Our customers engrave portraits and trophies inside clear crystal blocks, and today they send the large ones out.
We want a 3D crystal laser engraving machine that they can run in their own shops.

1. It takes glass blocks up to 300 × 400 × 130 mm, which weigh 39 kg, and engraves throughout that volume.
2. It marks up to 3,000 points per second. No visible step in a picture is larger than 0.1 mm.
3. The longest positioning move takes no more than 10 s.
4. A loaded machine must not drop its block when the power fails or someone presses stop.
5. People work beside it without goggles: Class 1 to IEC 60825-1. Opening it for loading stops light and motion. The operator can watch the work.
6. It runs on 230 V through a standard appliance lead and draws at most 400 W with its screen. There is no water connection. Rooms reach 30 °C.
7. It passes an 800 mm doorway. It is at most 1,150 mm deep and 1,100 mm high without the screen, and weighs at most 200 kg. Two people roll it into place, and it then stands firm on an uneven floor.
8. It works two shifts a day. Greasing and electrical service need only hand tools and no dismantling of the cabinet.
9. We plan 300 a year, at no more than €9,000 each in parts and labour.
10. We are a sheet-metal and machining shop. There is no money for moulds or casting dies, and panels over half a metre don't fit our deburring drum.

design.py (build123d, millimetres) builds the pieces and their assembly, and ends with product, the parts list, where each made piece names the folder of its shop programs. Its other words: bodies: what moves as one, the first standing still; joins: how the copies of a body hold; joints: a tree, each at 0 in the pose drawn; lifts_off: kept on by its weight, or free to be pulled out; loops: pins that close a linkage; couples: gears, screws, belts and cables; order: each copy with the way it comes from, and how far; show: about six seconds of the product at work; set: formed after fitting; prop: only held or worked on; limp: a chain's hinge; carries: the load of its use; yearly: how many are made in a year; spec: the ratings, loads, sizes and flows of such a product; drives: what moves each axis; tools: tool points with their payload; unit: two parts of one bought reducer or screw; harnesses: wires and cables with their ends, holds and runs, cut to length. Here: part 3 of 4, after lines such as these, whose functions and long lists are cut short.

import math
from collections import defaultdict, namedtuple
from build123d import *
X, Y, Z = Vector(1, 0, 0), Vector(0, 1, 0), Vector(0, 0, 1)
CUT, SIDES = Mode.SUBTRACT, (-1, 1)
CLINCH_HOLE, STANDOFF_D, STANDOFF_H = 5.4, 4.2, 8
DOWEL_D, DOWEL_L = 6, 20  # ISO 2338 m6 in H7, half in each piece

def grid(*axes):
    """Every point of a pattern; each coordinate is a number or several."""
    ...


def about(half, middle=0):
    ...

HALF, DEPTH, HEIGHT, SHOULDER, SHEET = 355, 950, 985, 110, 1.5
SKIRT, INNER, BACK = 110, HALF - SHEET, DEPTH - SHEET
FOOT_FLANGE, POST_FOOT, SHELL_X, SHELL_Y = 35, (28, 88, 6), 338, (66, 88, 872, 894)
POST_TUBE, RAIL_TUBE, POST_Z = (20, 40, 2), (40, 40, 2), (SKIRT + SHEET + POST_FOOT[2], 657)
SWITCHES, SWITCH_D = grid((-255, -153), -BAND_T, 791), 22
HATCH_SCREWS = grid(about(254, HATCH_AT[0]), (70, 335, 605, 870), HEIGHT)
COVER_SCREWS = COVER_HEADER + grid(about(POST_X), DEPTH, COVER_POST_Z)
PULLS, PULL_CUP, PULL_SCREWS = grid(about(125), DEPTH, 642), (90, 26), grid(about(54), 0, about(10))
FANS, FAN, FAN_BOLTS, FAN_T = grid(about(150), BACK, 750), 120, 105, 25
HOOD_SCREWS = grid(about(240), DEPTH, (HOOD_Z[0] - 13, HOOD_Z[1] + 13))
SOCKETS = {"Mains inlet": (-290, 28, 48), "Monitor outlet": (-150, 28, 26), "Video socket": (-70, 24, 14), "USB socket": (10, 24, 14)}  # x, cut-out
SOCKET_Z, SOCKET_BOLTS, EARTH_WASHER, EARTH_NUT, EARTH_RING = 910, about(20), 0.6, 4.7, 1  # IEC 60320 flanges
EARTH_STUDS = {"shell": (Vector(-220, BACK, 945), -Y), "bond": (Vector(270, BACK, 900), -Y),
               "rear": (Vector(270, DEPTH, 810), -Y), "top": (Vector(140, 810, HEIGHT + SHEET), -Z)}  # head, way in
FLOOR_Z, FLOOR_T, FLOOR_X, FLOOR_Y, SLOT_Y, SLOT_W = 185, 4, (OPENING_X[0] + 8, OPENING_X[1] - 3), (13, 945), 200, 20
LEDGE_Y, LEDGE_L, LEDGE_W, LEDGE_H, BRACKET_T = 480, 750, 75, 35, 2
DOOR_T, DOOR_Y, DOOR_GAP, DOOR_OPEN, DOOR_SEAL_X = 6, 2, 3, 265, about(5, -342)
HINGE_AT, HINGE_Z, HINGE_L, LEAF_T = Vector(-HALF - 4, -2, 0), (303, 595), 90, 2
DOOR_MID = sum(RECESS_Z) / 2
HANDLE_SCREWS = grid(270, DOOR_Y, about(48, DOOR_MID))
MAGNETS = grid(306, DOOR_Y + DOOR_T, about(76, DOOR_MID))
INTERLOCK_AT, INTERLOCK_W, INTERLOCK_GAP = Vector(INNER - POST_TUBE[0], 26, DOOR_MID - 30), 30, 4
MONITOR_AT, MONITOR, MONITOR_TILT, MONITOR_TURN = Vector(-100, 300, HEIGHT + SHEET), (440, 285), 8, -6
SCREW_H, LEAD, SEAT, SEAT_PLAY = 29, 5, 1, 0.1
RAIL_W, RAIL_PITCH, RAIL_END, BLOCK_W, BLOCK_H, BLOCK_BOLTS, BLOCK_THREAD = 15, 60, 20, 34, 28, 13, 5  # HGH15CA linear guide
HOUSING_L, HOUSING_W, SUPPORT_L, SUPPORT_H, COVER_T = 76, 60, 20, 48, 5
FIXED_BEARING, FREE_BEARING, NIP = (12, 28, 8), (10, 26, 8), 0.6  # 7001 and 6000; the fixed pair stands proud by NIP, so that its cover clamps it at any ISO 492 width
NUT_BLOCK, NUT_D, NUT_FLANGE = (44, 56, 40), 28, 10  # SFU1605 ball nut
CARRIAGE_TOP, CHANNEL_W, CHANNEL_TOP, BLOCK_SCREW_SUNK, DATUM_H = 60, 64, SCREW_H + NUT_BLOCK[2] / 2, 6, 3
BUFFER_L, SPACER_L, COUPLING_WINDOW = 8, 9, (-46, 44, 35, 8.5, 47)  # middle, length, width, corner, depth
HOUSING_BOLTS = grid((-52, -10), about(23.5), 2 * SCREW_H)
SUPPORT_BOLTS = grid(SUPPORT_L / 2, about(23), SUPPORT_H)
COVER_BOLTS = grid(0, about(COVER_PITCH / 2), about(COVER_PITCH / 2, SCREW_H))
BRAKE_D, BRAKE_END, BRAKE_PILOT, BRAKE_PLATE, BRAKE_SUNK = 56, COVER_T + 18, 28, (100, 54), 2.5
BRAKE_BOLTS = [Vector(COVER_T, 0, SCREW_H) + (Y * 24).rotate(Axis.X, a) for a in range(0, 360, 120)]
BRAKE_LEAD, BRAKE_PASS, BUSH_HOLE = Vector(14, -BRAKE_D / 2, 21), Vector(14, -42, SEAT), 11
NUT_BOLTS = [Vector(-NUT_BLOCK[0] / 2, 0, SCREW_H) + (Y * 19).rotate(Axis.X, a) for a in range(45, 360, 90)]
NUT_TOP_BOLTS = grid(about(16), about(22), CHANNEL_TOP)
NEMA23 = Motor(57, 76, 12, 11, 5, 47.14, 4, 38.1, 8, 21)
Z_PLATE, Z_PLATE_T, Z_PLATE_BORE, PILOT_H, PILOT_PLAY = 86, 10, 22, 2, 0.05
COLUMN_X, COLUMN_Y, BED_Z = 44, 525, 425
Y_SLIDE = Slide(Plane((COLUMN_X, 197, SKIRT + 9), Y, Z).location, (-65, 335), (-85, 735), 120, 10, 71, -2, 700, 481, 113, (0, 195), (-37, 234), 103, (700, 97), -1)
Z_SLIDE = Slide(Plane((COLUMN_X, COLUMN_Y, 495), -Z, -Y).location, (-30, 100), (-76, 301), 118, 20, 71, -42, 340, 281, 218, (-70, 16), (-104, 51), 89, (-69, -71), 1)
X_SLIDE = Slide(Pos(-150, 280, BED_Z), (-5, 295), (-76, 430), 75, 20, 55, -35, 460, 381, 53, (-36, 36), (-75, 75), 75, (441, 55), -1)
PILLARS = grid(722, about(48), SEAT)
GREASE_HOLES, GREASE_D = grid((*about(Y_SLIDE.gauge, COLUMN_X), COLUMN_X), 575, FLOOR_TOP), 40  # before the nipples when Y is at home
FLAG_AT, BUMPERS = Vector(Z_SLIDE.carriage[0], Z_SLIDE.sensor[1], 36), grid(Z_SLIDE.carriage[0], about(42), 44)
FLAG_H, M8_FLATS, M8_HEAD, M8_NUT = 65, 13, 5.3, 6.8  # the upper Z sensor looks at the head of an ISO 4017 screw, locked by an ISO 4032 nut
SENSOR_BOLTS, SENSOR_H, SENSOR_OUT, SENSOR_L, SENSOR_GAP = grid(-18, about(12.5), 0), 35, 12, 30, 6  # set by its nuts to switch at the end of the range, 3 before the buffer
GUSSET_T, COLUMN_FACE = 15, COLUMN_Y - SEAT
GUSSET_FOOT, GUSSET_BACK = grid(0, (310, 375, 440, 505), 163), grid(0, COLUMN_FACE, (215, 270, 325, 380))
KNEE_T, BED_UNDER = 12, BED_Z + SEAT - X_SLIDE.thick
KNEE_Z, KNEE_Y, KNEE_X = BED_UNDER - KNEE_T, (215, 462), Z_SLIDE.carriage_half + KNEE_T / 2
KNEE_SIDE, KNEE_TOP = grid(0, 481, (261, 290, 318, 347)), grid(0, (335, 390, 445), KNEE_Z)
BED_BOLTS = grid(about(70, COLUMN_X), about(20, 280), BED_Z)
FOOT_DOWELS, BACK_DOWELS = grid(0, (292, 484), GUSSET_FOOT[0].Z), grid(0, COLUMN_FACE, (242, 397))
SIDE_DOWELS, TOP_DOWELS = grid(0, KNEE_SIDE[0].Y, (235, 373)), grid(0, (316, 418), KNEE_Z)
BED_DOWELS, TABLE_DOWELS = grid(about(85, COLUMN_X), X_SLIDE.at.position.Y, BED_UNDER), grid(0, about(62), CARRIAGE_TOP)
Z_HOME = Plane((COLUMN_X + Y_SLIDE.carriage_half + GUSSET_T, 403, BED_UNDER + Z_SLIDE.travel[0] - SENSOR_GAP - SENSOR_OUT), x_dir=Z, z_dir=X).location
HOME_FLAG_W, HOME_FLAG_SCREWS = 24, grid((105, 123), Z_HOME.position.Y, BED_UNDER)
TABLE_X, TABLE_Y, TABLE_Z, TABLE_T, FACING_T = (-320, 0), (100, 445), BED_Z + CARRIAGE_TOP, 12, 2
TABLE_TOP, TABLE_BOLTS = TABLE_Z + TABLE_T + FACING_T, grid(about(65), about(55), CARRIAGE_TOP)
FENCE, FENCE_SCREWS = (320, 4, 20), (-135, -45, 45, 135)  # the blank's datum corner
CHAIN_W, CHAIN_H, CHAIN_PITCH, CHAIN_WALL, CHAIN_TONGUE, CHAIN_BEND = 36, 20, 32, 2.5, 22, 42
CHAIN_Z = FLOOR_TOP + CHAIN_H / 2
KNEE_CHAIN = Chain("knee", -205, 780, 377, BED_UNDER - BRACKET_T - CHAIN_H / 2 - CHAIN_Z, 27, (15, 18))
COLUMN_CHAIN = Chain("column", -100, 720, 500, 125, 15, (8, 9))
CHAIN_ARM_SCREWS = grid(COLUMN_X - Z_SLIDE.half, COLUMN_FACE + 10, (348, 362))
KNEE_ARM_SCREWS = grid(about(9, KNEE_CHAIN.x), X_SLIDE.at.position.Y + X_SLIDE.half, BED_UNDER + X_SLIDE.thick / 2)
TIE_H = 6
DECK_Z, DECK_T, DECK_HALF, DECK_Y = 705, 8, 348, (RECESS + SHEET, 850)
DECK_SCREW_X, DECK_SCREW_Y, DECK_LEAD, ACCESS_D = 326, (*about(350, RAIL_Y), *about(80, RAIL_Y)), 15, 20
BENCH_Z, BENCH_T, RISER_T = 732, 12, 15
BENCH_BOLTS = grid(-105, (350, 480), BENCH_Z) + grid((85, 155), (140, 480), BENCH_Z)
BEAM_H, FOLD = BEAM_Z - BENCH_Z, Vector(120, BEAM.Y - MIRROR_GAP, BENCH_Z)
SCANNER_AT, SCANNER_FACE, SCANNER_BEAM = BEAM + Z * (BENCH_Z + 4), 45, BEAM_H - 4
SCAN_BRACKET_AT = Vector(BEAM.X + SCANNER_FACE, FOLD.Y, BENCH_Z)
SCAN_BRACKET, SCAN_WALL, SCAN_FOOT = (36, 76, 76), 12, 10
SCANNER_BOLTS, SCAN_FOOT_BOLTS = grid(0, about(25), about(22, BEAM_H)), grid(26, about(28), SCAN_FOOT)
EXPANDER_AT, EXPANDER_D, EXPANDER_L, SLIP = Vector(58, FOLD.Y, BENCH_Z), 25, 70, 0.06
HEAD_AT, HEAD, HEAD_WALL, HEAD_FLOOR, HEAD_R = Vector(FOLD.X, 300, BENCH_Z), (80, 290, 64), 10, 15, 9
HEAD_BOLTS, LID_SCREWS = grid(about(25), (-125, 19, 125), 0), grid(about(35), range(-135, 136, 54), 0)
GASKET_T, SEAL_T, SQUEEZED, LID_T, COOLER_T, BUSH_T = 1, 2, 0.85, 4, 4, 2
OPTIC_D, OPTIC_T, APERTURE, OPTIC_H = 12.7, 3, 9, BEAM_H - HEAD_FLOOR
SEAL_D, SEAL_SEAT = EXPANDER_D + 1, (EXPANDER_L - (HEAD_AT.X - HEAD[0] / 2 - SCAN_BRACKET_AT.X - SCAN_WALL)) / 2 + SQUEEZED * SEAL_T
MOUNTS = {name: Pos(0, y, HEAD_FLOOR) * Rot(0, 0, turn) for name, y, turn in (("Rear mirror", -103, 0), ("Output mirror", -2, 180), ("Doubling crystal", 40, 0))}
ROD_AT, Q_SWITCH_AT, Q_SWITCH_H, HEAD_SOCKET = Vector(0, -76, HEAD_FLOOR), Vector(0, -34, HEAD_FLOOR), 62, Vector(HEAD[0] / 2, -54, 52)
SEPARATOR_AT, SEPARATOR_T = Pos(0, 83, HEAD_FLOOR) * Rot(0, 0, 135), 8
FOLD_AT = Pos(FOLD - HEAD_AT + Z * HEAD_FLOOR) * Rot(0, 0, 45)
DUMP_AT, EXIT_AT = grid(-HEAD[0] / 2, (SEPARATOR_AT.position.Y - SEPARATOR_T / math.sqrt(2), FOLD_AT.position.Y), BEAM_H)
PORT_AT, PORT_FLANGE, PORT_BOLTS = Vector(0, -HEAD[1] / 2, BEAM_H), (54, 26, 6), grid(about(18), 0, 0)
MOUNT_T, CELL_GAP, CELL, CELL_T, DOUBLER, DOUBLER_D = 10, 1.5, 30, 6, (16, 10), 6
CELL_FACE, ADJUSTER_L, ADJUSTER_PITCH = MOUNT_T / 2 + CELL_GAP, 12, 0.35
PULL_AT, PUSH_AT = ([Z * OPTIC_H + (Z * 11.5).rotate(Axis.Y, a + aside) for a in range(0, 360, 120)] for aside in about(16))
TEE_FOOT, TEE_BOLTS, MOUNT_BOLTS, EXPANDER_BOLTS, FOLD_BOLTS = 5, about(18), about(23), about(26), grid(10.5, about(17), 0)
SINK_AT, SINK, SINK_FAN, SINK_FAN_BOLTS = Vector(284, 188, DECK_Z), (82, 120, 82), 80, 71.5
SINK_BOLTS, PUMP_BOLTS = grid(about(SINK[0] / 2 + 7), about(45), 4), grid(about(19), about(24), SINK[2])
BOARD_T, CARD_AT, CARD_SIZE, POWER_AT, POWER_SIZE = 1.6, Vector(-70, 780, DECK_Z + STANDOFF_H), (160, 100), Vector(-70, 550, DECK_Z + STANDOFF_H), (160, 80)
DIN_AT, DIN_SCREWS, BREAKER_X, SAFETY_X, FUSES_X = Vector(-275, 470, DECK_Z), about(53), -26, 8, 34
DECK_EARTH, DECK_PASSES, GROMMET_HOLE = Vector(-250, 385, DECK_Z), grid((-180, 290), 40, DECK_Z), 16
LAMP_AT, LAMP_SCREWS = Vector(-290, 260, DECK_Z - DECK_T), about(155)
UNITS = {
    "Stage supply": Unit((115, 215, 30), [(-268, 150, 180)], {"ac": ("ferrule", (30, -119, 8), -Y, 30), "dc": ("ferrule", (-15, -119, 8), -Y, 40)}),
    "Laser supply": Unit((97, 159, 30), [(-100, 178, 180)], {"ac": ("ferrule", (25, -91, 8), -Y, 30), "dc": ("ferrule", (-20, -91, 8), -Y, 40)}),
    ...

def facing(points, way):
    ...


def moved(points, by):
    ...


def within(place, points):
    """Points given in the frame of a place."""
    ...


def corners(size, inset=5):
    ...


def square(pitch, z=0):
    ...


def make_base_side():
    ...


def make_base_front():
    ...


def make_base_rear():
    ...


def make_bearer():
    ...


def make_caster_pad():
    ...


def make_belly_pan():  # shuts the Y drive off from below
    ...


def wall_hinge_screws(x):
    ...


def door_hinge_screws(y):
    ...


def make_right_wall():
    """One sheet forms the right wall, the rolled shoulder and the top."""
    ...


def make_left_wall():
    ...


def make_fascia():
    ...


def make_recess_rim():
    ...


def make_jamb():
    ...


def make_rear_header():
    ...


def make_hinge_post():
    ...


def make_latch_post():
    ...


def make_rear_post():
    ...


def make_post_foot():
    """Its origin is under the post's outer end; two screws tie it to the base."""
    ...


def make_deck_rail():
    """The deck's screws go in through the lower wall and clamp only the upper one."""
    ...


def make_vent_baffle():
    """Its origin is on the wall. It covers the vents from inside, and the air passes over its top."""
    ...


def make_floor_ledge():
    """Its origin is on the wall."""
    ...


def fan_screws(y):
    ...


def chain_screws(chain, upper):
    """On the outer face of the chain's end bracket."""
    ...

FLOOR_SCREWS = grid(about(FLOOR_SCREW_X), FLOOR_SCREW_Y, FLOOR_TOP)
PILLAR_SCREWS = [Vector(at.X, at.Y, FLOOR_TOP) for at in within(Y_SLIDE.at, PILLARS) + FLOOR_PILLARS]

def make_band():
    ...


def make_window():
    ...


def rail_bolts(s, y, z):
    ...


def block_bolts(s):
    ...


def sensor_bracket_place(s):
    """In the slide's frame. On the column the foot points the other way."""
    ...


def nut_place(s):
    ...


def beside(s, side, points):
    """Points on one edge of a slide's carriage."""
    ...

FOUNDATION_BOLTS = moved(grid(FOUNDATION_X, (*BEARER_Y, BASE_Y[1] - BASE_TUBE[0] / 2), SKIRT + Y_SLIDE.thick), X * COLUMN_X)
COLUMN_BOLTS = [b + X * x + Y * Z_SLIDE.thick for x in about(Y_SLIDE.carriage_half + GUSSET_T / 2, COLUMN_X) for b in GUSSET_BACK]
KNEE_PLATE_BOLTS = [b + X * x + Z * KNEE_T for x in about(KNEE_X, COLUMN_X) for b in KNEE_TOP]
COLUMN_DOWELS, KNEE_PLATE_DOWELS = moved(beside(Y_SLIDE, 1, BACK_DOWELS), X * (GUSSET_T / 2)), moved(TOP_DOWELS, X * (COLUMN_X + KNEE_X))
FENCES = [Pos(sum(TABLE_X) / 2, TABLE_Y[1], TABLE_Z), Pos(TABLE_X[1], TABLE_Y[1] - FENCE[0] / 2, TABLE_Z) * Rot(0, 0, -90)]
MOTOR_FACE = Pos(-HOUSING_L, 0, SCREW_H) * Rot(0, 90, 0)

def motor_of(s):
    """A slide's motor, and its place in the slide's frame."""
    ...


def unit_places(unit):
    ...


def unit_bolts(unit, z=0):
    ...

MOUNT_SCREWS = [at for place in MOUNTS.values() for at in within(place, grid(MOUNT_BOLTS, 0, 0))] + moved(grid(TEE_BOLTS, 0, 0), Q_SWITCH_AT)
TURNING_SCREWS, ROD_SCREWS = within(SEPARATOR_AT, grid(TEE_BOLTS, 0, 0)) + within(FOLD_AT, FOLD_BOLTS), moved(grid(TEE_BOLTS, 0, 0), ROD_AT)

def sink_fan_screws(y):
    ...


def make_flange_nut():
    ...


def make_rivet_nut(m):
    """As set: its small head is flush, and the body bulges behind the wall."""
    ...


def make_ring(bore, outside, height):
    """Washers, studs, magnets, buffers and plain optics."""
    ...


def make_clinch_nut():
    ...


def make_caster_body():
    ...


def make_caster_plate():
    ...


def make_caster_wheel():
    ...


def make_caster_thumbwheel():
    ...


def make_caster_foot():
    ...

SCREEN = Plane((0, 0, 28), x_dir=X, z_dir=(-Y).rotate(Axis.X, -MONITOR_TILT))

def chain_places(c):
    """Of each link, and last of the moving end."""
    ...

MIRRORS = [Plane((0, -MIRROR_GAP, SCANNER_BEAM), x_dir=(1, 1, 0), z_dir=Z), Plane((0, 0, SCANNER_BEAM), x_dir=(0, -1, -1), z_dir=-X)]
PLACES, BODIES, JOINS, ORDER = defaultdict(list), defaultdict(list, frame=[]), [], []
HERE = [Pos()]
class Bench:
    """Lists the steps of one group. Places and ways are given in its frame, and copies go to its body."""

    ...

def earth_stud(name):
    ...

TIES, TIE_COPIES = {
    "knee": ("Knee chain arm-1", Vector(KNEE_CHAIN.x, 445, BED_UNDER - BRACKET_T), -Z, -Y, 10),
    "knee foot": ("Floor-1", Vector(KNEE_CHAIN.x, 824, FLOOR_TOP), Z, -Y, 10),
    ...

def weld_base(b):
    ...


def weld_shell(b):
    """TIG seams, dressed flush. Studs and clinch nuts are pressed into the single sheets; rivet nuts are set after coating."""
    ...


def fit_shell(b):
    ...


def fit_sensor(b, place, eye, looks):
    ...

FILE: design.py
def build_slide(b, s, axis, moving):
    """Rails, blocks, screw drive and sensor, on a bed that is already there."""
    b, rotor, (motor, face) = b.on(at=s.at), f"{axis} screw", motor_of(s)
    along = lambda x: Pos(x, 0, SCREW_H) * Rot(0, 90, 0)
    b.put(f"{axis} rail", grid(s.rail_from, about(s.gauge), 0))
    b.screws("Cap screw M4x16", rail_bolts(s, about(s.gauge), RAIL_W), Z, -5.3)
    for x, turn in zip(s.blocks, (180, 0)):  # grease nipples outward
        b.on(moving).put("Guide block", [Pos(at) * Rot(0, 0, turn) for at in grid(s.nut + x, about(s.gauge), 0)], X, s.rail)
    g = b.group(f"{axis} drive")
    g.put("Motor housing", HERE)
    for x in (-2 * FIXED_BEARING[2], -FIXED_BEARING[2]):
        g.unit({"Fixed bearing outer": None, "Fixed bearing inner": rotor}, along(x), X, 30)
    cover = g.put("Brake plate" if s is Z_SLIDE else "Bearing cover", HERE, X, 20)
    g.screws("Flat screw M4x12", COVER_BOLTS, X, COVER_T)  # crosswise to 0.8 N m: the cover bears on the outer ring and stays off the housing
    if s is Z_SLIDE:  # a ball screw doesn't lock itself
        g.step(g.copies("Brake body", HERE) + g.copies("Brake hub", [along(0)], rotor), X, 30)
        g.screws("Cap screw M3x20", BRAKE_BOLTS, X, BRAKE_END - COVER_T - BRAKE_SUNK)
    else:
        g.put("Buffer", [along(COVER_T)], X, 20, "glue", cover)
    nut = g.on(moving).group(rotor)
    screw = nut.copies(f"{axis} ball screw", [along(0)], rotor)
    nut.step(screw + nut.copies("Ball nut", [X * s.nut]), X, 80)
    nut.put("Nut housing", [X * s.nut], X, s.span)
    nut.screws("Cap screw M5x20", moved(NUT_BOLTS, X * s.nut), -X, NUT_FLANGE)
    buffer = nut.on(g.body).put("End buffer", [along(s.span - BUFFER_L)], X, 30)  # wider than the nut housing's bore
    rings = nut.unit({"Free bearing outer": g.body, "Free bearing inner": rotor}, along(s.span), X, 20)
    JOINS.append([rings[1], screw[0], "press"])  # the screw's bare motor end stands on the anvil
    if s is Z_SLIDE:
        nut.on(rotor).put("Brake key", [along(0)], -Z, 10, "press", screw)
    g.step(["@" + rotor], X, 80)
    g.on(rotor).put("Bearing spacer", [along(-2 * FIXED_BEARING[2] - SPACER_L)], -X, 80)
    g.on(rotor).put("Locknut", [along(-2 * FIXED_BEARING[2] - SPACER_L - 8)], -X, 80)
    coupling = g.on(rotor).put(f"Coupling {motor.frame}", [along(9 - HOUSING_L)], -X, 60, "clamp", screw)
    if s is Z_SLIDE:
        g.put("Z motor plate", [MOTOR_FACE * Rot(180, 0, 0)], -X, 20)
        g.screws("Cap screw M4x10", within(MOTOR_FACE, square(NEMA23.bolts)), -X, Z_PLATE_T - 6)
    parts = g.unit({f"Motor {motor.frame} {part}": rotor if part == "rotor" else None for part in MOTOR_PARTS}, face, -X, 50)
    JOINS.append([coupling[0], parts[-1], "clamp"])
    g.screws("Cap screw M5x18" if s is Z_SLIDE else "Cap screw M4x12", within(face, square(motor.bolts)), -X, motor.flange)
    g.put("End support", [X * s.span], X, 30, "glue", buffer)
    b.step([f"@{axis} drive"], Z, 100)
    b.screws("Cap screw M5x60", HOUSING_BOLTS, Z, -5.5)
    b.screws("Cap screw M5x50", moved(SUPPORT_BOLTS, X * s.span), Z, -5.5)
    fit_sensor(b, sensor_bracket_place(s), Vector(*s.sensor, SEAT + SENSOR_H), s.looks)
    c = b.on(moving, nut_place(s))
    c.put({"Y": "Y carriage", "Z": "Z carriage", "X": "Saddle"}[axis], HERE)
    c.screws("Cap screw M4x30", block_bolts(s), Z, -BLOCK_SCREW_SUNK)
    c.screws("Cap screw M5x16", NUT_TOP_BOLTS, Z, 5.5)
    return parts


def chain_bodies(c):
    return ["frame", *[f"{c.body} link {k}" for k in range(c.links)], c.body]

def build_stage(b):
    """On the open base, before the cabinet goes on."""
    column, knee, table = b.on("column"), b.on("knee"), b.on("table")
    g = b.group("Y axis")
    g.put("Foundation", [Y_SLIDE.at])
    MOTORS["Y"] = build_slide(g, Y_SLIDE, "Y", "column")
    b.step(["@Y axis"], Z, 100)
    b.screws("Cap screw M6x16", FOUNDATION_BOLTS, Z, -5)
    for side in SIDES:
        x = X * (COLUMN_X + side * (Y_SLIDE.carriage_half + GUSSET_T / 2))
        column.dowels(beside(Y_SLIDE, side, FOOT_DOWELS), X * side, "Y carriage-1")
        column.put("Gusset", [x], X * side)
        column.screws("Cap screw M8x25", moved(GUSSET_FOOT, x), X * side, GUSSET_T / 2)
    b.put("Pillar", within(Y_SLIDE.at, PILLARS), Z, 20)
    b.sheet("Floor", [("Clinch nut", moved(chain_screws(KNEE_CHAIN, False) + chain_screws(COLUMN_CHAIN, False), -Z * FLOOR_T), -Z)], Z, 230)
    b.washered("Button screw M5x12", PILLAR_SCREWS, Z)
    b.put("Grease plug", GREASE_HOLES, Z, 20)
    fit_sensor(column.on(at=Z_HOME), Pos(), Z * SENSOR_H, 1)
    column.dowels(COLUMN_DOWELS, Y, "Gusset-2")

    g = column.group("column")
    g.put("Column", [Z_SLIDE.at])
    g.on(at=Z_SLIDE.at).put("Cable bush", [BRAKE_PASS], Z, 30)
    MOTORS["Z"] = build_slide(g, Z_SLIDE, "Z", "knee")
    top = g.on("knee", nut_place(Z_SLIDE))
    flag = top.group("upper flag")
    flag.screws("Hex screw M8x70", [FLAG_AT], -X, FLAG_H - M8_HEAD)
    flag.nuts("Nut M8", [FLAG_AT], X, -M8_NUT, 20)
    top.step(["@upper flag"], -X, 14)
    top.put("Bumper", BUMPERS, -X, 12, "glue", ["Z carriage-1"])
    for side, piece in zip(SIDES, ("Left knee bracket", "Right knee bracket")):
        x = X * (COLUMN_X + side * KNEE_X)
        g.on("knee").dowels(beside(Z_SLIDE, side, SIDE_DOWELS), X * side, "Z carriage-1")
        g.on("knee").put(piece, [x], X * side)
        g.on("knee").screws("Cap screw M6x16", moved(KNEE_SIDE, x), X * side, KNEE_T / 2 - 6.5)
    g.on("knee").dowels(KNEE_PLATE_DOWELS, Z, "Right knee bracket-1")
    g.on("knee").put("Knee plate", HERE, Z, DOWEL_L, then=[Y * -250])
    g.on("knee").screws("Cap screw M5x16", KNEE_PLATE_BOLTS, Z, -5.5)
    b.step(["@column"], Y, DOWEL_L / 2 + 2, [Z * 250])
    column.screws("Cap screw M6x30", COLUMN_BOLTS, Y)

    knee.put("Home flag", HERE, Z, 40)
    knee.screws("Cap screw M4x10", HOME_FLAG_SCREWS, Z, BRACKET_T)
    knee.dowels(BED_DOWELS, Z, "Knee plate-1")
    knee.put("X bed", [X_SLIDE.at], Z, 250)
    knee.screws("Cap screw M6x20", BED_BOLTS, Z, -9)
    MOTORS["X"] = build_slide(knee, X_SLIDE, "X", "table")
    g = table.group("table")
    g.put("Table", HERE)
    for place, out in zip(FENCES, (Y, X)):
        g.put("Fence", [place], out, 20)
        g.screws("Flat screw M4x12", within(place, grid(FENCE_SCREWS, FENCE[1], TABLE_T / 2)), out)
    table.dowels(within(nut_place(X_SLIDE), TABLE_DOWELS), Z, "Saddle-1")
    b.step(["@table"], Z, 200)
    table.screws("Cap screw M6x16", within(nut_place(X_SLIDE), TABLE_BOLTS), Z, TABLE_T - 6.5)
    table.put("Table facing", HERE, Z, 200, "rests", ["Table-1"])

    for chain, upper, arm_screws, out in ((COLUMN_CHAIN, column, CHAIN_ARM_SCREWS, -X), (KNEE_CHAIN, knee, KNEE_ARM_SCREWS, Y)):
        upper.sheet(f"{chain.body.capitalize()} chain arm", [("Clinch nut", moved(chain_screws(chain, True), Z * BRACKET_T), Z)], out)
        upper.screws("Cap screw M4x8", arm_screws, out, BRACKET_T)
        g, places, bodies = b.group(f"{chain.body} chain"), chain_places(chain), chain_bodies(chain)
        g.put("Chain fixed end", places[:1])
        for piece, place, body in zip(["Chain link"] * chain.links + ["Chain moving end"], places, bodies[1:]):
            g.steps.append({"put": g.copies(piece, [place], body), "in_place": "opened"})  # sold assembled, its cheeks sprung over the pegs
        b.step([f"@{chain.body} chain"], Y, 800)
        b.screws("Button screw M4x10", chain_screws(chain, False), Z, CHAIN_WALL)
        upper.screws("Button screw M4x8", chain_screws(chain, True), -Z, CHAIN_WALL)
    for carrier in ("Floor-1", "Gusset-2", "Column-1", "X bed-1", "Knee chain arm-1", "Column chain arm-1"):
        b.ties(carrier)


def build_mount(b, optic):
    """A mirror, or the doubler on its cooler, in a cell that tips and tilts."""
    b.put("Optic mount", HERE)
    b.nuts("Adjuster", PUSH_AT, -Y, ADJUSTER_L - CELL_FACE)
    name = f"{optic.lower()} cell"
    g, seat = b.group(name), Vector(0, CELL_FACE, OPTIC_H)
    cell = g.put("Optic cell", HERE)
    if optic == "Doubling crystal":
        at = seat + Y * (CELL_T + COOLER_T)
        cooler = g.put("Doubler cooler", facing([seat + Y * CELL_T], Y), Y, 10, "glue", cell)  # silver-filled epoxy
        g.put("Doubler holder", [at], Y, 10, "glue", cooler)
        g.put(optic, facing([at], Y), Y, 20)
        g.put("Set screw", [at + Vector(0, DOUBLER[1] / 2, (DOUBLER_D - SLIP) / 2 + 6)], Z, 15)
    else:
        g.put(optic, facing([seat], Y), -Y, 10, "glue", cell)
    b.step(["@" + name], Y, 20)
    b.screws("Cap screw M3x16", PULL_AT, -Y, MOUNT_T / 2)


def clamp_on_cooler(b, points):
    """Bushes keep the screws from leading heat round the cooler."""
    b.nuts("Insulating bush", points, Z)
    b.screws("Cap screw M3x16", points, Z, BUSH_T)


def build_head(b):
    """From the fibre port: rear mirror, rod, Q-switch, output mirror, doubler, separator, fold mirror, window. It is aligned before the lid goes on."""
    b = b.on(at=Pos(HEAD_AT))
    housing = b.put("Head housing", HERE)
    for optic, place in MOUNTS.items():
        build_mount(b.group(optic.lower()).on(at=b.at * place), optic)
        b.step(["@" + optic.lower()], Z, 60)
    b.put("Crystal cooler", [ROD_AT], Z, 60, "glue", housing)
    g = b.group("laser rod")
    holder = g.put("Crystal holder", [ROD_AT + Z * COOLER_T])
    g.put("Laser rod", facing([ROD_AT + Vector(0, -10, OPTIC_H)], Y), -Y, 20, "glue", holder)
    b.step(["@laser rod"], Z, 60)
    clamp_on_cooler(b, moved(ROD_SCREWS, Z * (COOLER_T + TEE_FOOT)))
    b.put("Q-switch", [Q_SWITCH_AT], Z, 60)
    b.screws("Cap screw M4x12", MOUNT_SCREWS, Z, TEE_FOOT)
    g = b.group("separator").on(at=b.at * SEPARATOR_AT)  # it turns the infrared aside into the dump
    mount = g.put("Separator mount", HERE)
    g.put("Infrared filter", facing([Vector(0, SEPARATOR_T / 2, OPTIC_H)], -Y), Y, 10, "glue", mount)
    b.step(["@separator"], Z, 60)
    b.put("Fold mirror", [FOLD_AT], Z, 60)
    b.screws("Cap screw M3x12", TURNING_SCREWS, Z, TEE_FOOT)
    b.nuts("Beam dump", [DUMP_AT], -X)
    b.put("Port flange", [PORT_AT], -Y, 20)
    b.washered("Cap screw M4x16", moved(PORT_BOLTS, PORT_AT), -Y, PORT_FLANGE[2])
    b.nuts("Fibre port", [PORT_AT], -Y, PORT_FLANGE[2], 45)
    b.nuts("Port ring", [PORT_AT], -Y, PORT_FLANGE[2], 20)
    b.put("Head socket", facing([HEAD_SOCKET], X), X, 20)
    b.put("Exit window", facing([EXIT_AT + X * SEAL_SEAT], X), -X, 15, "glue", housing)
    b.put("Head gasket", [Z * HEAD[2]], Z, 30)
    b.put("Head lid", [Z * (HEAD[2] + SQUEEZED * GASKET_T)], Z, 30)
    b.screws("Cap screw M3x12", LID_SCREWS, Z, HEAD[2] + SQUEEZED * GASKET_T + LID_T)


def build_optics(b):
    """The expander's barrel is the beam tube: it ends on a seal in the head and on one in the scanner's bracket."""
    b.put("Optical plate", HERE)
    build_head(b.group("laser head"))
    b.step(["@laser head"], Z, 30)
    b.screws("Cap screw M5x20", moved(HEAD_BOLTS, HEAD_AT), -Z, BENCH_T)
    seat = HEAD_AT + EXIT_AT + X * SEAL_SEAT
    b.nuts("Beam seal", [seat], -X)
    b.put("Expander mount", [Pos(EXPANDER_AT) * Rot(0, 0, 90)])
    b.screws("Cap screw M3x12", moved(grid(0, EXPANDER_BOLTS, TEE_FOOT), EXPANDER_AT), Z)
    b.nuts("Beam expander", [seat], -X, SQUEEZED * SEAL_T, 50)
    b.put("Set screw", [EXPANDER_AT + Z * (BEAM_H + (EXPANDER_D - SLIP) / 2 + 6)], Z, 15)
    g = b.group("scanner")
    g.put("Scanner bracket", [SCAN_BRACKET_AT])
    mirrors = [g.copies("Scan mirror", [Pos(SCANNER_AT) * axis.location], f"mirror {k}")[0] for k, axis in enumerate(MIRRORS, 1)]
    g.step(g.copies("Scan head", [SCANNER_AT]) + mirrors, -X, 30)
    g.screws("Cap screw M5x20", moved(SCANNER_BOLTS, SCAN_BRACKET_AT), X, SCAN_WALL)
    g.nuts("Beam seal", [SCAN_BRACKET_AT + Z * BEAM_H], X, SCAN_WALL - SEAL_SEAT)
    b.step(["@scanner"], -X, 30)
    b.screws("Cap screw M5x20", moved(SCAN_FOOT_BOLTS, SCAN_BRACKET_AT), Z)
    b.unit({"Field lens": None, "Lens glass": None}, Pos(SCANNER_AT), -Z, 40)


def build_deck(b):
    """Head, optical plate, riser and deck lie on each other with thermal paste."""
    b.put("Deck", HERE)
    b.put("Bench riser", HERE, Z, 20)
    build_optics(b.group("optics"))
    b.step(["@optics"], Z, 60)
    b.screws("Cap screw M5x40", BENCH_BOLTS, Z)
    g = b.group("pump").on(at=Pos(SINK_AT))
    sink = g.put("Pump sink", HERE)
    g.put("Pump cooler", [Z * SINK[2]], Z, 20, "glue", sink)
    g.put("Pump diode", [Z * (SINK[2] + COOLER_T)])
    clamp_on_cooler(g, moved(PUMP_BOLTS, Z * (COOLER_T + 3)))
    g.put("Pump fan", facing([Vector(0, SINK[1] / 2, SINK[2] / 2)], Y), Y)
    g.screws("Button screw M4x35", sink_fan_screws(SINK[1] / 2), Y, FAN_T)
    b.step(["@pump"], Z, 150)
    b.screws("Cap screw M4x10", moved(SINK_BOLTS, SINK_AT), Z)
    for piece, unit in UNITS.items():
        b.put(piece, unit_places(unit), Z, 150)
        b.screws("Cap screw M4x8", [p for place in unit_places(unit) for p in within(place, unit_bolts(unit, 2))], Z)
    for piece, at, size in (("Control card", CARD_AT, CARD_SIZE), ("Power board", POWER_AT, POWER_SIZE)):
        b.put("Board standoff", moved(corners(size), at - Z * STANDOFF_H), Z, 20)
        b.put(piece, [at], Z, 150)
        b.screws("Button screw M3x6", moved(corners(size), at), Z, BOARD_T)
    rail = b.put("DIN rail", [DIN_AT], Z, 150)
    b.screws("Button screw M4x8", moved(grid(DIN_SCREWS, 0, 1), DIN_AT), Z)
    b.put("Breaker", [DIN_AT + X * BREAKER_X], Z, 150, "snap", rail)
    b.put("Safety relay", [DIN_AT + X * SAFETY_X], Z, 150, "snap", rail)
    b.put("Fuse holder", [DIN_AT + X * FUSES_X], Z, 150, "snap", rail)
    b.put("Toothed washer", [DECK_EARTH], Z, 20)
    b.put("Earth screw", [DECK_EARTH + Z * (EARTH_WASHER + EARTH_RING)], Z, 20)
    b.put("Grommet", DECK_PASSES, Z, 20)
    b.put("Lamp", [LAMP_AT], -Z, 30)
    b.screws("Button screw M4x8", moved(grid(0, LAMP_SCREWS, 0), LAMP_AT), -Z, 2)
    b.ties("Deck-1")


def hang_door(b):
    swung = Pos(HINGE_AT) * Rot(0, 0, -DOOR_OPEN) * Pos(-HINGE_AT)
    d = b.on("door", swung)
    pins = moved(grid(0, 0, HINGE_Z), HINGE_AT)
    b.put("Wall leaf", pins, -X, 30)
    b.screws("Button screw M4x12", wall_hinge_screws(-HALF), -X, LEAF_T)
    g = d.group("door")
    door = g.put("Door", HERE)
    g.nuts("Door magnet", MAGNETS, Y, join="glue", to=door)  # they hold on the steel jamb
    g.put("Switch magnet", [Vector(INTERLOCK_AT.X - INTERLOCK_W - INTERLOCK_GAP, DOOR_Y + DOOR_T, INTERLOCK_AT.Z)], Y, 30, "glue", door)
    g.put("Handle", [Vector(HANDLE_SCREWS[0].X, DOOR_Y, DOOR_MID)], -Y, 20)
    g.screws("Button screw M4x12", HANDLE_SCREWS, Y, DOOR_T)
    g.put("Door leaf", pins, -Y, 30)
    g.screws("Button screw M4x12", door_hinge_screws(DOOR_Y), -Y, LEAF_T)
    g.nuts("Dome nut", door_hinge_screws(DOOR_Y), Y, DOOR_T)
    b.step(["@door"], Z, 32, [X * -60])


def build_machine(b):
    weld_base(b.group("base"))
    b.steps.append({"put": ["@base"]})
    build_stage(b)
    g = b.group("cabinet")
    weld_shell(g.group("shell"))
    g.steps.append({"put": ["@shell"]})
    fit_shell(g)
    b.step(["@cabinet"], -Y, 1000)  # open at the back, it slides over the stage along the base's side tubes
    for side in SIDES:
        for ys, out in zip((SHELL_Y[:2], SHELL_Y[2:]), SIDES):
            b.washered("Cap screw M6x25", grid(side * SHELL_X, ys, POST_Z[0]), Z, then=[Z * 130, X * (-side * 60), Y * (out * 150)])
    b.washered("Button screw M4x12", FLOOR_SCREWS, Z)
    b.ties("Rear post-1")
    build_deck(b.group("deck"))
    b.step(["@deck"], Y, 1000)
    for side in SIDES:
        b.washered("Cap screw M6x12", grid(side * DECK_SCREW_X, DECK_SCREW_Y, DECK_Z - DECK_T - RAIL_TUBE[2]), -Z, then=[Z * -50, X * (-side * 60), Y * DEPTH])
    g = b.group("rear cover")
    cover = g.sheet("Rear cover", [earth_stud("rear"), ("Clinch nut", moved(HOOD_SCREWS, -Y * SHEET), -Y)])
    g.put("Cover rib", HERE, -Y, 30, "weld", cover)  # spot welds
    g.put("Cover pull", PULLS, Y, 30)
    for at in PULLS:
        g.screws("Button screw M3x10", moved(PULL_SCREWS, at), Y, 3)
        g.nuts("Nut M3", moved(PULL_SCREWS, at), -Y, SHEET)
    g.earth_nuts("rear")
    g.put("Fan", facing(FANS, -Y), -Y)
    g.put("Fan guard", facing(moved(FANS, -Y * FAN_T), -Y), -Y)
    g.screws("Button screw M4x35", fan_screws(DEPTH), Y)
    g.nuts("Nut M4", fan_screws(BACK), -Y, FAN_T + SHEET)
    g.put("Fan hood", HERE, Y, 30)
    g.screws("Button screw M4x8", HOOD_SCREWS, Y, SHEET)
    b.step(["@rear cover"], Y, 60)
    b.washered("Button screw M4x12", COVER_SCREWS, Y)
    g = b.group("top cover")
    g.sheet("Top cover", [earth_stud("top")])
    g.earth_nuts("top")
    b.step(["@top cover"], Z, 30)
    b.screws("Button screw M4x8", HATCH_SCREWS, Z, SHEET)
    hang_door(b)
    monitor = b.unit({"Monitor": None, "Monitor screen": None}, MONITOR_PLACE, Z, 30)
    JOINS.append([monitor[0], "Top cover-1", "rests"])
    b.on("table").put("Blank", [Vector(TABLE_X[1], TABLE_Y[1], TABLE_TOP)], -Y, 500, "rests", ["Table facing-1"])


CASTER_PARTS = {"Caster plate": "zinc steel", "Caster body": "#e9e4dc paint", "Caster wheel": "black plastic", "Caster thumbwheel": "#b3261e plastic", "Caster foot": "black rubber"}
MOTOR_PARTS = {"flange": ("aluminium", 0.08), "stator": ("black paint", 0.58), "cap": ("aluminium", 0.07), "rotor": ("steel", 0.27)}  # finish, share of the mass
MONITOR_PLACE, MOTORS = Pos(MONITOR_AT) * Rot(0, 0, MONITOR_TURN), {}
build_machine(Bench(ORDER))


# ---------------------------------------------------------------- wiring
# 230 V, 2 A: switched inlet, breaker, three supplies; the monitor outlet hangs on the inlet's fuse. Shell, deck and both covers have an earth lead.
# 24 V, 8 A: stage supply to the power board. Four fused branches feed the stepper drivers (6 A, through contact 23-24 of the safety relay and a soft start),
#     the computer, the RF driver, and the control card, safety relay, fans, lamp and sensors. The Z brake hangs on the drivers' rail, behind a fuse of its own.
# 12 V, 12 A: laser supply through two 6 A fuses, one to the cooler driver, one through contact 13-14 of the safety relay to the diode driver.
#     The pump's cooler lifts 27 W over 22 K at 3.4 A, the rod's 7 W over 20 K at 1.2 A.
# +-15 V, 2 A: scanner supply to the scan head.
# Motors: control card J2 to J4, stepper drivers, screened cables down the conduit and through the chains. Home sensors: J5 to J7. Upper Z limit: J16. Z brake: J15.
#     The drivers' alarm outputs lie in series: if one opens or their rail fails, the card's hardware drops the brake, the steps and the laser's gate.
# The key switch feeds the safety relay. The stop button and the door switch each break both of its channels. The card restarts it when the operator starts a job.
def end(on, by, at, out, row=X, **more):
    return {"on": on, "by": by, "at": list(at), "out": list(out), "row": list(row), **more}


def port(piece, name, copy=1):
    plug, at, out, _ = UNITS[piece].ports[name]
    mouth = Plane(unit_places(UNITS[piece])[copy - 1] * Plane(at, x_dir=X, z_dir=out).location)
    return end(f"{piece}-{copy}", plug, mouth.origin, mouth.z_dir, mouth.x_dir, **({"pitch": 9} if plug == "ferrule" else {"keyed": "coding pins"}))


def card(ref):
    return {"board": "Control card-1", "ref": ref, "keyed": "numbered sleeves"}


def power(ref):
    return {"board": "Power board-1", "ref": ref, "keyed": "numbered sleeves"}


def held(*names):
    return {n: {"tie": TIE_COPIES[n], "at": list(at + out * (TIE_H + d / 2)), "along": list(along)} for n, (_, at, out, along, d) in TIES.items() if n in names}


def wires(a, b, size, amps, nets, first=(1, 1), pins=None):
    """One wire for each "net colour", on pins that count up from first at both ends, unless b's are listed."""
    return [[n.split()[0], f"{a}.{first[0] + k}", f"{b}.{pins[k] if pins else first[1] + k}", f"{size} {n.split()[1]}", amps] for k, n in enumerate(nets.split(", "))]


def cable(kind, d, a, b, amps, nets="", pins=None, first=(1, 1)):
    cores = [[n.split()[0], str(first[0] + k), str(pins[k] if pins else first[1] + k), n.split()[1], amps] for k, n in enumerate(filter(None, nets.split(", ")))]
    return {"kind": kind, "d": d, "from": a, "to": b, **({"cores": cores} if cores else {"amps": amps})}


def sensor_lead(s, copy):
    tail, beyond = within(s.at, grid([s.sensor[0] + s.looks * (SENSOR_OUT - SENSOR_L - k) for k in (0, 1)], s.sensor[1], SEAT + SENSOR_H))
    return end(f"Home sensor-{copy}", "lead", tail, beyond - tail, Y if s is X_SLIDE else X)


def motor_socket(axis, s):
    m, face = motor_of(s)
    mouth = Plane(s.at * face * Plane((0, m.frame / 2, m.rear / 2 - m.length), x_dir=X, z_dir=Y).location)
    return end(MOTORS[axis][2], "JST VH 4", mouth.origin, mouth.z_dir, mouth.x_dir, fitted_in_place=True)


def earth_ring(name, out):
    at, way = EARTH_STUDS[name]
    return end(f"Earth stud-{list(EARTH_STUDS).index(name) + 1}", "ring M5", at + way * (SHEET + EARTH_WASHER + EARTH_NUT), out, way)


def chain_bend(c):
    return [[c.x, c.moving_y, CHAIN_Z + z] for z in (c.height, 0)]


def din_terminals(piece, x, y, z, pitch):
    return end(f"{piece}-1", "ferrule", DIN_AT + Vector(x, y, z), Y * math.copysign(1, y), pitch=pitch)


def socket_at(name, y):
    return Vector(SOCKETS[name][0], BACK + y, SOCKET_Z)


def monitor_socket(plug, x):
    mouth = Plane(MONITOR_PLACE * SCREEN.location * Pos(x, 90, -45))
    return end("Monitor-1", plug, mouth.origin, -mouth.z_dir, mouth.x_dir)


MAINS, AUX = "L brown, N blue, PE green-yellow", "+24V_AUX red, GND black"
ON_DECK, DECK_IN = TIE_COPIES["u1"], f"Cap screw M6x12-{len(PLACES['Cap screw M6x12'])}"
LATER = {"after": DECK_IN}  # the deck is wired on the bench; four plugs join it to the cabinet's front
BRAKE_HOLE, = within(Z_SLIDE.at, [BRAKE_PASS])
BRAKE_PLUG = BRAKE_HOLE + Vector(0, Z_SLIDE.thick + 5, -70)
COOLER = "TEC{0}_P red, TEC{0}_N black, NTC{0}_A white, NTC{0}_B grey"
HARNESSES = [
    {"name": "Mains", "after": DECK_IN,
     "ends": {"inlet": end("Mains inlet-1", "spade 6.3", socket_at("Mains inlet", -45), -Y, Z, pitch=14),
              "outlet": end("Monitor outlet-1", "spade 4.8", socket_at("Monitor outlet", -25), -Y, pitch=9),
              "shell earth": earth_ring("shell", -Z),
              "deck earth": end("Earth screw-1", "ring M5", DECK_EARTH + Z * EARTH_WASHER, -X, Z),
              "breaker in": din_terminals("Breaker", BREAKER_X, 41, 30, 18), "breaker out": din_terminals("Breaker", BREAKER_X, -41, 30, 18),
              "stage ac": port("Stage supply", "ac"), "laser ac": port("Laser supply", "ac"), "scanner ac": port("Scanner supply", "ac")},
     "holds": held("mains", "m1", "m2", "m3"),
     "runs": [["inlet", 110, "mains"], ["shell earth", 250, [-250, 880, 945], "mains"], ["outlet", 280, [-250, 850, 925], "mains"], {"via": ["mains", 180, "m1"], "cover": "grey sleeve"}, {"via": ["m1", 92, "m3", 92, "m2"], "cover": "grey sleeve"},
              ["m2", 100, "breaker in"], ["m2", 265, [-330, 470, 722], "deck earth"], ["deck earth", 135, "stage ac"], ["breaker out", 160, "stage ac"],
              ["stage ac", 230, [-210, 300, 755], "laser ac"], ["laser ac", 170, [-65, 300, 745], "scanner ac"]],
     "wires": [*wires("inlet", "outlet", "0.75 mm2", 0.2, "L_IN brown, N_IN blue"), *wires("inlet", "breaker in", "1 mm2", 2, "L_IN brown, N_IN blue"),
               *[["PE", a, b, "1 mm2 green-yellow"] for a, b in (("inlet.3", "shell earth.1"), ("inlet.3", "outlet.3"), ("shell earth.1", "deck earth.1"), ("deck earth.1", "stage ac.3"))],
               *wires("breaker out", "stage ac", "1 mm2", 2, "L brown, N blue"), *wires("stage ac", "laser ac", "1 mm2", 1, MAINS), *wires("laser ac", "scanner ac", "1 mm2", 0.3, MAINS)]},
    {"name": "Deck", "after": ON_DECK,
     "ends": {"stage dc": port("Stage supply", "dc"), "laser dc": port("Laser supply", "dc"), "feed": power("J1"), "lamp feed": power("J10"),
              "stop feed": power("J11"), "door feed": power("J13"), "guard feed": power("J14"), "key feed": power("J15"), "motor loop": power("J16"),
              "rf feed": power("J6"), "pc feed": power("J7"), "fan feed": power("J9"), "display": card("J11"), "gate": card("J9"), "serial": card("J10"), "ready": card("J13"),
              "panel": {"board": "Panel board-1", "ref": "J1", **LATER},
              "key": end("Key switch-1", "JST XH 2", SWITCHES[0] + Y * 32, Y, **LATER), "stop": end("Stop switch-1", "JST XH 4", SWITCHES[1] + Y * 32, Y, **LATER),
              "lamp": end("Lamp-1", "JST PH 2", LAMP_AT + Vector(9, -135, -4), X, Y), "door": end("Door switch-1", "M8 4", INTERLOCK_AT + Vector(-13, 0, 20), Z, **LATER),
              "guard": din_terminals("Safety relay", SAFETY_X, -49, 70, 5), "contact in": din_terminals("Safety relay", SAFETY_X, 49, 45, 5), "contact out": din_terminals("Safety relay", SAFETY_X, -49, 45, 5),
              "fuse in": din_terminals("Fuse holder", FUSES_X, -39, 25, 9), "fuse out": din_terminals("Fuse holder", FUSES_X, 39, 25, 9),
              "rf": port("RF driver", "dc"), "pc": port("Computer", "dc"), "diode dc": port("Diode driver", "dc"), "diode data": port("Diode driver", "data"), "diode out": port("Diode driver", "out"),
              "cooler dc": port("Cooler driver", "dc"), "cooler out": port("Cooler driver", "out"),
              "pump": end("Pump diode-1", "screw", SINK_AT + Vector(-14, 5, SINK[2] + COOLER_T + 10), -X, Y, pitch=8),
              "pump cooler": end("Pump cooler-1", "lead", SINK_AT + Vector(-20, 0, SINK[2] + COOLER_T / 2), -X, Y, pitch=6),
              "pump fan": end("Pump fan-1", "lead", SINK_AT + Vector(-SINK_FAN / 2, SINK[1] / 2 + 20, 15), -X, Z),
              "head": end("Head socket-1", "M12 8", HEAD_AT + HEAD_SOCKET + X * 14, X, Z, exit=[0, 1, 0])},
     "holds": {**held("s1", "s2", "s3", "s4", "s5", "t1", "t2", "t3", "t4", "r1", "r2", "r3", "f1", "f2", "f3", "ceiling"), "latch": held("latch")["latch"] | LATER},
     "runs": [*[{"via": via, "cover": "spiral"} for via in (["s1", 114, "s5", 115, "s2"], ["s2", 110, "s3"], ["s3", 165, "s4"], ["s4", 90, "t1"], ["t1", 95, "t4", 94, "t2"],
                                                           ["t2", 92, "t3"], ["t3", 77, "r1"], ["r1", 135, "r2"], ["r2", 150, "r3"])],
              ["door", 140, "latch"], ["latch", 232, [300, 37, 645], [290, 40, 680], [290, 40, 715], "f1"], ["f1", 127, "f3", 127, "f2"], ["f2", 165, "s1"], ["panel", 175, "f2"], ["key", 170, "s1"], ["stop", 145, "s1"],
              ["lamp", 120, "ceiling"], ["ceiling", 178, [-180, 60, 690], [-180, 46, 692], [-180, 39, 699], [-180, 37, 710], "s1"], ["stage dc", 115, "s2"], ["laser dc", 140, "s2"], ["guard", 180, [-255, 385, 772], [-205, 305, 735], "s2"], ["contact out", 160, "s2"], ["fuse in", 110, "s2"],
              ["feed", 105, "s3"], ["key feed", 130, "s3"], ["lamp feed", 120, "s3"], ["stop feed", 108, "s3"], ["door feed", 125, "s3"], ["guard feed", 145, "s3"],
              ["motor loop", 148, "s3"], ["contact in", 165, "s4"], ["fuse out", 125, "s4"], ["display", 135, [-92, 700, 760], "t1"],
              ["rf feed", 145, "t2"], ["pc feed", 130, "t2"], ["fan feed", 160, "t2"], ["gate", 150, "t2"], ["serial", 135, "t2"], ["ready", 120, "t2"], ["rf", 95, "t2"], ["pc", 100, "t2"],
              ["cooler dc", 59, "r1"], ["cooler out", 81, "r2"], ["diode data", 70, "r2"], ["diode dc", 100, "r2"], ["diode out", 70, "r3"],
              ["pump", 215, "r3"], {"via": ["pump cooler", 215, "r3"], "cover": "ties"}, ["pump fan", 105, "r3"], ["head", 125, "r3"]],
     "wires": [*wires("stage dc", "feed", "AWG16", 8, "+24V red, GND black"), *wires("rf feed", "rf", "AWG22", 1.2, "+24V_RF red, GND black"), *wires("pc feed", "pc", "AWG22", 1, "+24V_PC red, GND black"),
               *wires("motor loop", "contact in", "AWG18", 4.5, "+24V_FUSED red", (1, 2)), *wires("contact out", "motor loop", "AWG18", 4.5, "RUN violet", (2, 3)),
               *wires("laser dc", "fuse in", "AWG14", 5, "+12V yellow"), *wires("laser dc", "fuse in", "AWG14", 3, "+12V yellow", (3, 2)),
               *wires("fuse out", "contact in", "AWG18", 5, "+12V_FUSED yellow"), *wires("contact out", "diode dc", "AWG16", 5, "+12V_LD orange"),
               *wires("fuse out", "cooler dc", "AWG16", 3, "+12V_TEC yellow", (2, 1)),
               *wires("laser dc", "diode dc", "AWG16", 5, "0V black", (2, 2)), *wires("laser dc", "cooler dc", "AWG16", 3, "0V black", (4, 2)),
               *wires("gate", "rf", "AWG24", 0.02, "GATE white, GND black", (1, 3)), *wires("ready", "cooler dc", "AWG24", 0.02, "READY white, GND black", (1, 3)),
               *wires("diode out", "pump", "AWG16", 8, "LD_A red, LD_K black"),
               *wires("cooler out", "pump cooler", "AWG18", 5, "TEC1_P red, TEC1_N black"), *wires("cooler out", "pump cooler", "AWG24", 0.01, "NTC1_A white, NTC1_B grey", (3, 3))],
     "cables": [cable("4x0.25 cable", 4.2, "guard feed", "guard", 0.05, "S11 brown, S12 white, S21 blue, S22 black"),
                cable("4x0.25 cable", 4.2, "stop feed", "stop", 0.05, "S11 brown, STOP1 white, S21 blue, STOP2 black"),
                cable("4x0.25 cable", 4.2, "door feed", "door", 0.05, "STOP1 brown, S12 white, STOP2 blue, S22 black"),
                cable("2x0.14 cable", 3.5, "key feed", "key", 0.1, "+24V_AUX red, KEY_ON orange"),
                cable("2x0.14 cable", 3.5, "lamp feed", "lamp", 0.2, AUX), cable("2x0.14 cable", 3.5, "fan feed", "pump fan", 0.15, AUX),
                cable("3x0.14 cable", 3.5, "serial", "diode data", 0.02, "LD_TX white, LD_RX green, GND black"),
                cable("9x0.14 cable", 5.2, "display", "panel", 0.1, "+3V3 red, GND black, SCK yellow, MOSI green, CS blue, DC violet, RST grey, LED_RUN white, LED_LASER orange"),
                cable("8x0.25 cable", 5.8, "cooler out", "head", 1.5, f"{COOLER.format(2)}, {COOLER.format(3)}", first=(5, 1))]},
    {"name": "Drivers", "after": ON_DECK,
     "ends": {**{f"{a} {n}": port("Stepper driver", n, k) for k, a in enumerate("XYZ", 1) for n in ("step", "dc")},
              **{f"{a} pulse": card(f"J{k}") for k, a in enumerate("XYZ", 2)}, **{f"{a} feed": power(f"J{k}") for k, a in enumerate("XYZ", 2)}},
     "holds": held("v1"),
     "runs": [["X step", 190, "v1"], ["Y step", 150, "v1"], ["Z step", 125, "v1"], ["X dc", 220, "v1"], ["Y dc", 170, "v1"], ["Z dc", 165, "v1"],
              ["X pulse", 75, "v1"], ["Y pulse", 85, "v1"], ["Z pulse", 100, "v1"], ["X feed", 145, "v1"], ["Y feed", 150, "v1"], ["Z feed", 155, "v1"]],
     "wires": [w for a, onward in zip("XYZ", ("Y_OK", "Z_OK", "GND")) for w in wires(f"{a} feed", f"{a} dc", "AWG18", 1.5, "+24V_MOT red, GND black")
               + wires(f"{a} pulse", f"{a} step", "AWG24", 0.02, f"+5V red, {a}_STEP white, {a}_DIR green, {a}_OK yellow, {onward} grey")]},
    {"name": "Stage", "after": DECK_IN,
     "ends": {**{f"{a} drive": port("Stepper driver", "motor", k) for k, a in enumerate("XYZ", 1)}, **{f"{a} input": card(f"J{k}") for k, a in enumerate("XYZ", 5)},
              "Y home": sensor_lead(Y_SLIDE, 1), "Z top": sensor_lead(Z_SLIDE, 3), "X home": sensor_lead(X_SLIDE, 4), "top input": card("J16"),
              "Z home": end("Home sensor-2", "lead", within(Z_HOME, [(SENSOR_OUT - SENSOR_L, 0, SENSOR_H)])[0], -Z),
              "X motor": motor_socket("X", X_SLIDE), "Y motor": motor_socket("Y", Y_SLIDE), "Z motor": motor_socket("Z", Z_SLIDE),
              "brake feed": card("J15"), "brake": end("Column-1", "JST SM 2", BRAKE_PLUG, -Z, mates="Brake lead.plug")},
     "holds": {**held("knee", "knee foot", "column", "column foot", "column back", "bed 1", "bed 2", "bed 3", "sill 1", "sill 2",
                      "gusset", "across 1", "across 2", "rear sill 1", "rear sill 2", *[f"under {k}" for k in range(1, 6)], "riser foot", "riser", "u1"),
               "top": {"at": [-288, 915, 700], "along": [0, 0, 1]}},

     "runs": [["X home", 110, "bed 1"], ["bed 1", 202, "bed 2", 202, "bed 3"], ["bed 3", 190, [-170, 400, 419], [-175, 475, 409], "knee"],
              ["X motor", 275, [-290, 460, 434], "knee"], {"via": ["knee", 976, *chain_bend(KNEE_CHAIN), "knee foot"], "chain": True}, ["knee foot", 207, "riser foot"],
              ["Z motor", 195, "column back"], ["Z top", 135, "column back"], ["brake", 172, [-60, 590, 345], "column"],
              ["Z home", 120, "gusset"], ["gusset", 160, [165, 555, 297], "across 1"], ["across 1", 82, "across 2"], ["across 2", 150, [-70, 588, 312], "column"],
              ["column back", 250, [-85, 600, 390], "column"], {"via": ["column", 577, *chain_bend(COLUMN_CHAIN), "column foot"], "chain": True}, {"via": ["column foot", 335, "riser foot"], "cover": "spiral"},
              ["Y motor", 140, "sill 1"], ["sill 1", 122, "sill 2"], ["sill 2", 190, "under 1"],
              ["Y home", 115, "rear sill 1"], ["rear sill 1", 102, "rear sill 2"], ["rear sill 2", 215, [-298, 924, 185], "riser foot"],
              *[[f"under {k}", 152, f"under {k + 1}"] for k in range(1, 5)], ["under 5", 295, [-315, 880, 148], [-308, 922, 192], "riser foot"],
              {"via": ["riser foot", 165, "riser"], "cover": "conduit 19"}, {"via": ["riser", 255, "top"], "cover": "conduit 19"},
              ["top", 255, "X drive"], ["top", 240, "Y drive"], ["top", 250, "Z drive"], ["top", 160, "u1"], ["u1", 88, "X input"], ["u1", 76, "Y input"], ["u1", 85, "Z input"], ["u1", 110, "brake feed"], ["u1", 130, "top input"]],
     "cables": [*[cable("4x0.5 screened robot cable", 6.2, f"{a} drive", f"{a} motor", 3, f"{a}_A1 black, {a}_A2 green, {a}_B1 red, {a}_B2 blue") for a in "XYZ"],
                *[cable("3x0.14 robot cable", 3.5, f"{a} input", f"{a} home", 0.02, f"+24V_SENS brown, {a}_HOME black, GND blue") for a in "XYZ"],
                cable("3x0.14 robot cable", 3.5, "top input", "Z top", 0.02, "+24V_SENS brown, Z_TOP black, GND blue"),
                cable("2x0.14 robot cable", 3.5, "brake feed", "brake", 0.3, "+24V_BRK brown, BRAKE blue")]},
    {"name": "Brake lead", "after": "@column",
     "ends": {"coil": end("Brake body-1", "lead", within(Z_SLIDE.at, [BRAKE_LEAD])[0], -X, Z),
              "plug": end("Column-1", "JST SM 2", BRAKE_PLUG, Z, mates="Stage.brake", fitted_in_place=True)},
     "runs": [["coil", 120, list(BRAKE_HOLE - Y * 4), list(BRAKE_HOLE + Y * 24), "plug"]], "cables": [cable("2x0.14 cable", 3.5, "coil", "plug", 0.3, "+24V_BRK brown, BRAKE blue")]},
    {"name": "Card feed", "after": ON_DECK, "ends": {"logic feed": power("J5"), "logic": card("J1")}, "runs": [{"via": ["logic feed", 210, "logic"], "cover": "grey sleeve"}],
     "wires": wires("logic feed", "logic", "AWG22", 0.45, AUX + ", +24V_BRK violet, START white")},
    {"name": "Relay feed", "after": ON_DECK, "ends": {"relay feed": power("J12"), "coil": din_terminals("Safety relay", SAFETY_X, 49, 70, 5)}, "runs": [{"via": ["relay feed", 230, "coil"], "cover": "grey sleeve"}],
     "wires": wires("relay feed", "coil", "AWG22", 0.1, "KEY_ON orange, GND black, S33 violet, S34 grey")},
    {"name": "Scanner power", "after": ON_DECK, "ends": {"scanner dc": port("Scanner supply", "dc"), "galvo dc": end("Scan head-1", "D-sub 9", SCANNER_AT + Vector(-10, -53, 70), -Y)},
     "runs": [["scanner dc", 160, "galvo dc"]], "wires": wires("scanner dc", "galvo dc", "AWG20", 1.5, "+15V red, COM black, -15V blue", pins=(4, 3, 2))},  # the head has -15 V on 1, 2, 6, ground on 3, 7, 8, +15 V on 4, 5, 9
    {"name": "Scanner data", "after": ON_DECK, "ends": {"xy": card("J8"), "galvo": end("Scan head-1", "D-sub 25", SCANNER_AT + Vector(-5, 53, 60), Y)}, "runs": [["xy", 325, "galvo"]],
     "cables": [cable("9x0.14 screened twisted-pair cable", 5.8, "xy", "galvo", 0.02, "CLK_N white, CLK_P brown, SYNC_N green, SYNC_P yellow, CHX_N grey, CHX_P pink, CHY_N blue, CHY_P red, GND black",
                      (1, 14, 2, 15, 3, 16, 4, 17, 11))]},  # XY2-100 pins
    {"name": "USB", "after": ON_DECK, "ends": {"host": port("Computer", "usb"), "device": card("J12")}, "runs": [["host", 190, "device"]], "cables": [cable("USB cable", 3.5, "host", "device", 0.1)]},
    {"name": "RF", "after": ON_DECK, "ends": {"rf out": port("RF driver", "rf"), "q": end("Q-switch-1", "SMA", HEAD_AT + Q_SWITCH_AT + Z * Q_SWITCH_H, Z, exit=[0, 1, 0])},
     "runs": [["rf out", 310, "q"]], "cables": [cable("coax RG316", 2.5, "rf out", "q", 0.5)]},
    {"name": "Pump fibre", "after": ON_DECK,
     "ends": {"launch": end("Pump diode-1", "SMA", SINK_AT + Vector(0, -38, SINK[2] + COOLER_T + 9), -Y), "port": end("Fibre port-1", "SMA", HEAD_AT + PORT_AT - Y * (PORT_FLANGE[2] + 14), -Y)},
     "runs": [["launch", 270, "port"]], "cables": [cable("armoured fibre 200 um", 4, "launch", "port", 0)]},
    {"name": "Head coolers", "after": "Exit window-1",
     "ends": {"wall": end("Head socket-1", "solder", HEAD_AT + HEAD_SOCKET - X * (HEAD_WALL + 5), -X, Y, pitch=1.2),
              "rod": end("Crystal cooler-1", "lead", HEAD_AT + ROD_AT + Vector(9, 10, COOLER_T / 2), Y, pitch=2),
              "doubler": end("Doubler cooler-1", "lead", HEAD_AT + MOUNTS["Doubling crystal"].position + Vector(7.5, CELL_FACE + CELL_T + COOLER_T / 2, OPTIC_H), X, Z, pitch=2)},
     "runs": [["wall", 50, [134, 246, 765], "rod"], ["wall", 130, [140, 270, 786], [143, 300, 780], [143, 340, 774], "doubler"]],
     "wires": [w for k, n in ((2, "rod"), (3, "doubler")) for w in wires("wall", n, "AWG26 PTFE", 1.5, COOLER.format(k), (4 * k - 7, 1))]},
    {"name": "Video", "after": DECK_IN, "ends": {"screen out": port("Computer", "video"), "coupler": end("Video socket-1", "HDMI", socket_at("Video socket", -25), -Y)},
     "runs": [["screen out", 380, "coupler"]], "cables": [cable("HDMI cable", 4.5, "screen out", "coupler", 0.05)]},
    {"name": "User USB", "after": DECK_IN, "ends": {"user": port("Computer", "user"), "usb coupler": end("USB socket-1", "USB-A", socket_at("USB socket", -25), -Y)},
     "runs": [["user", 330, "usb coupler"]], "cables": [cable("USB cable", 3.5, "user", "usb coupler", 0.5)]},
    {"name": "Bonding", "after": DECK_IN, "ends": {"bond": earth_ring("bond", -X), "rear earth": earth_ring("rear", -X), "top earth": earth_ring("top", Y)},
     "runs": [["bond", 200, "rear earth"], ["bond", 220, "top earth"]], "wires": [["PE", "bond.1", f"{n} earth.1", "1 mm2 green-yellow"] for n in ("rear", "top")]},
    {"name": "Rear fans", "after": "@rear cover",
     "ends": {"fans": power("J8"), **{f"fan {k}": end(f"Fan-{k}", "lead", at + Vector(-side * FAN / 2, -20, 20), X * -side, Z) for k, (at, side) in enumerate(zip(FANS, SIDES), 1)}},
     "holds": held("w1"), "runs": [["fans", 290, "w1"], ["w1", 230, "fan 1"], ["w1", 170, "fan 2"]],
     "cables": [cable("2x0.14 cable", 3.5, "fans", f"fan {k}", 0.2, AUX, first=(2 * k - 1, 1)) for k in (1, 2)]},
    {"name": "Monitor video", "ends": {"video out": end("Video socket-1", "HDMI", socket_at("Video socket", 3), Y), "video in": monitor_socket("HDMI", 60)},
     "runs": [["video out", 775, [-70, 1010, 960], [-65, 930, 995], [-40, 560, 992], "video in"]], "cables": [cable("HDMI cable", 4.5, "video out", "video in", 0.05)]},
    {"name": "Monitor mains", "ends": {"mains out": end("Monitor outlet-1", "C13", socket_at("Monitor outlet", 3), Y), "mains in": monitor_socket("C13", -60)},
     "runs": [["mains out", 770, [-150, 1030, 960], [-150, 930, 996], [-150, 560, 993], "mains in"]], "cables": [cable("3x0.75 mains cord", 6.5, "mains out", "mains in", 0.2)]},
]


def placed(piece, shape):
    return [place * shape for place in PLACES[piece]]


if __name__ == "__main__":
    assembly = Compound(children=[
        *placed("Base front", make_base_front()),  # Base front
        *placed("Base side", make_base_side()),  # Base side
        *placed("Base rear", make_base_rear()),  # Base rear
        *placed("Bearer", make_bearer()),  # Bearer
        *placed("Caster pad", make_caster_pad()),  # Caster pad
        *placed("Belly pan", make_belly_pan()),  # Belly pan
        *placed("Rivet nut M5", make_rivet_nut(5)),  # Rivet nut M5
        *placed("Rivet nut M6", make_rivet_nut(6)),  # Rivet nut M6
        *placed("Caster plate", make_caster_plate()),  # Caster plate
        *placed("Caster body", make_caster_body()),  # Caster body
        *placed("Caster wheel", make_caster_wheel()),  # Caster wheel
        *placed("Caster thumbwheel", make_caster_thumbwheel()),  # Caster thumbwheel
        *placed("Caster foot", make_caster_foot()),  # Caster foot
        *placed("Left wall", make_left_wall()),  # Left wall
        *placed("Window stud", make_ring(0, 3, 10)),  # Window stud
        *placed("Right wall", make_right_wall()),  # Right wall
        *placed("Clinch nut", make_clinch_nut()),  # Clinch nut
        *placed("Hinge post", make_hinge_post()),  # Hinge post
        *placed("Rear post", make_rear_post()),  # Rear post
        *placed("Deck rail", make_deck_rail()),  # Deck rail
        *placed("Post foot", make_post_foot()),  # Post foot
        *placed("Vent baffle", make_vent_baffle()),  # Vent baffle
        *placed("Floor ledge", make_floor_ledge()),  # Floor ledge
        *placed("Latch post", make_latch_post()),  # Latch post
        *placed("Jamb", make_jamb()),  # Jamb
        *placed("Recess rim", make_recess_rim()),  # Recess rim
        *placed("Fascia", make_fascia()),  # Fascia
        *placed("Panel standoff", make_ring(3, STANDOFF_D, STANDOFF_H)),  # Panel standoff
        *placed("Rear header", make_rear_header()),  # Rear header
        *placed("Earth stud", make_ring(0, 5, 15)),  # Earth stud
        *placed("Rivet nut M4", make_rivet_nut(4)),  # Rivet nut M4
        *placed("Window", make_window()),  # Window
        *placed("Flange nut", make_flange_nut()),  # Flange nut
        *placed("Band", make_band()),  # Band
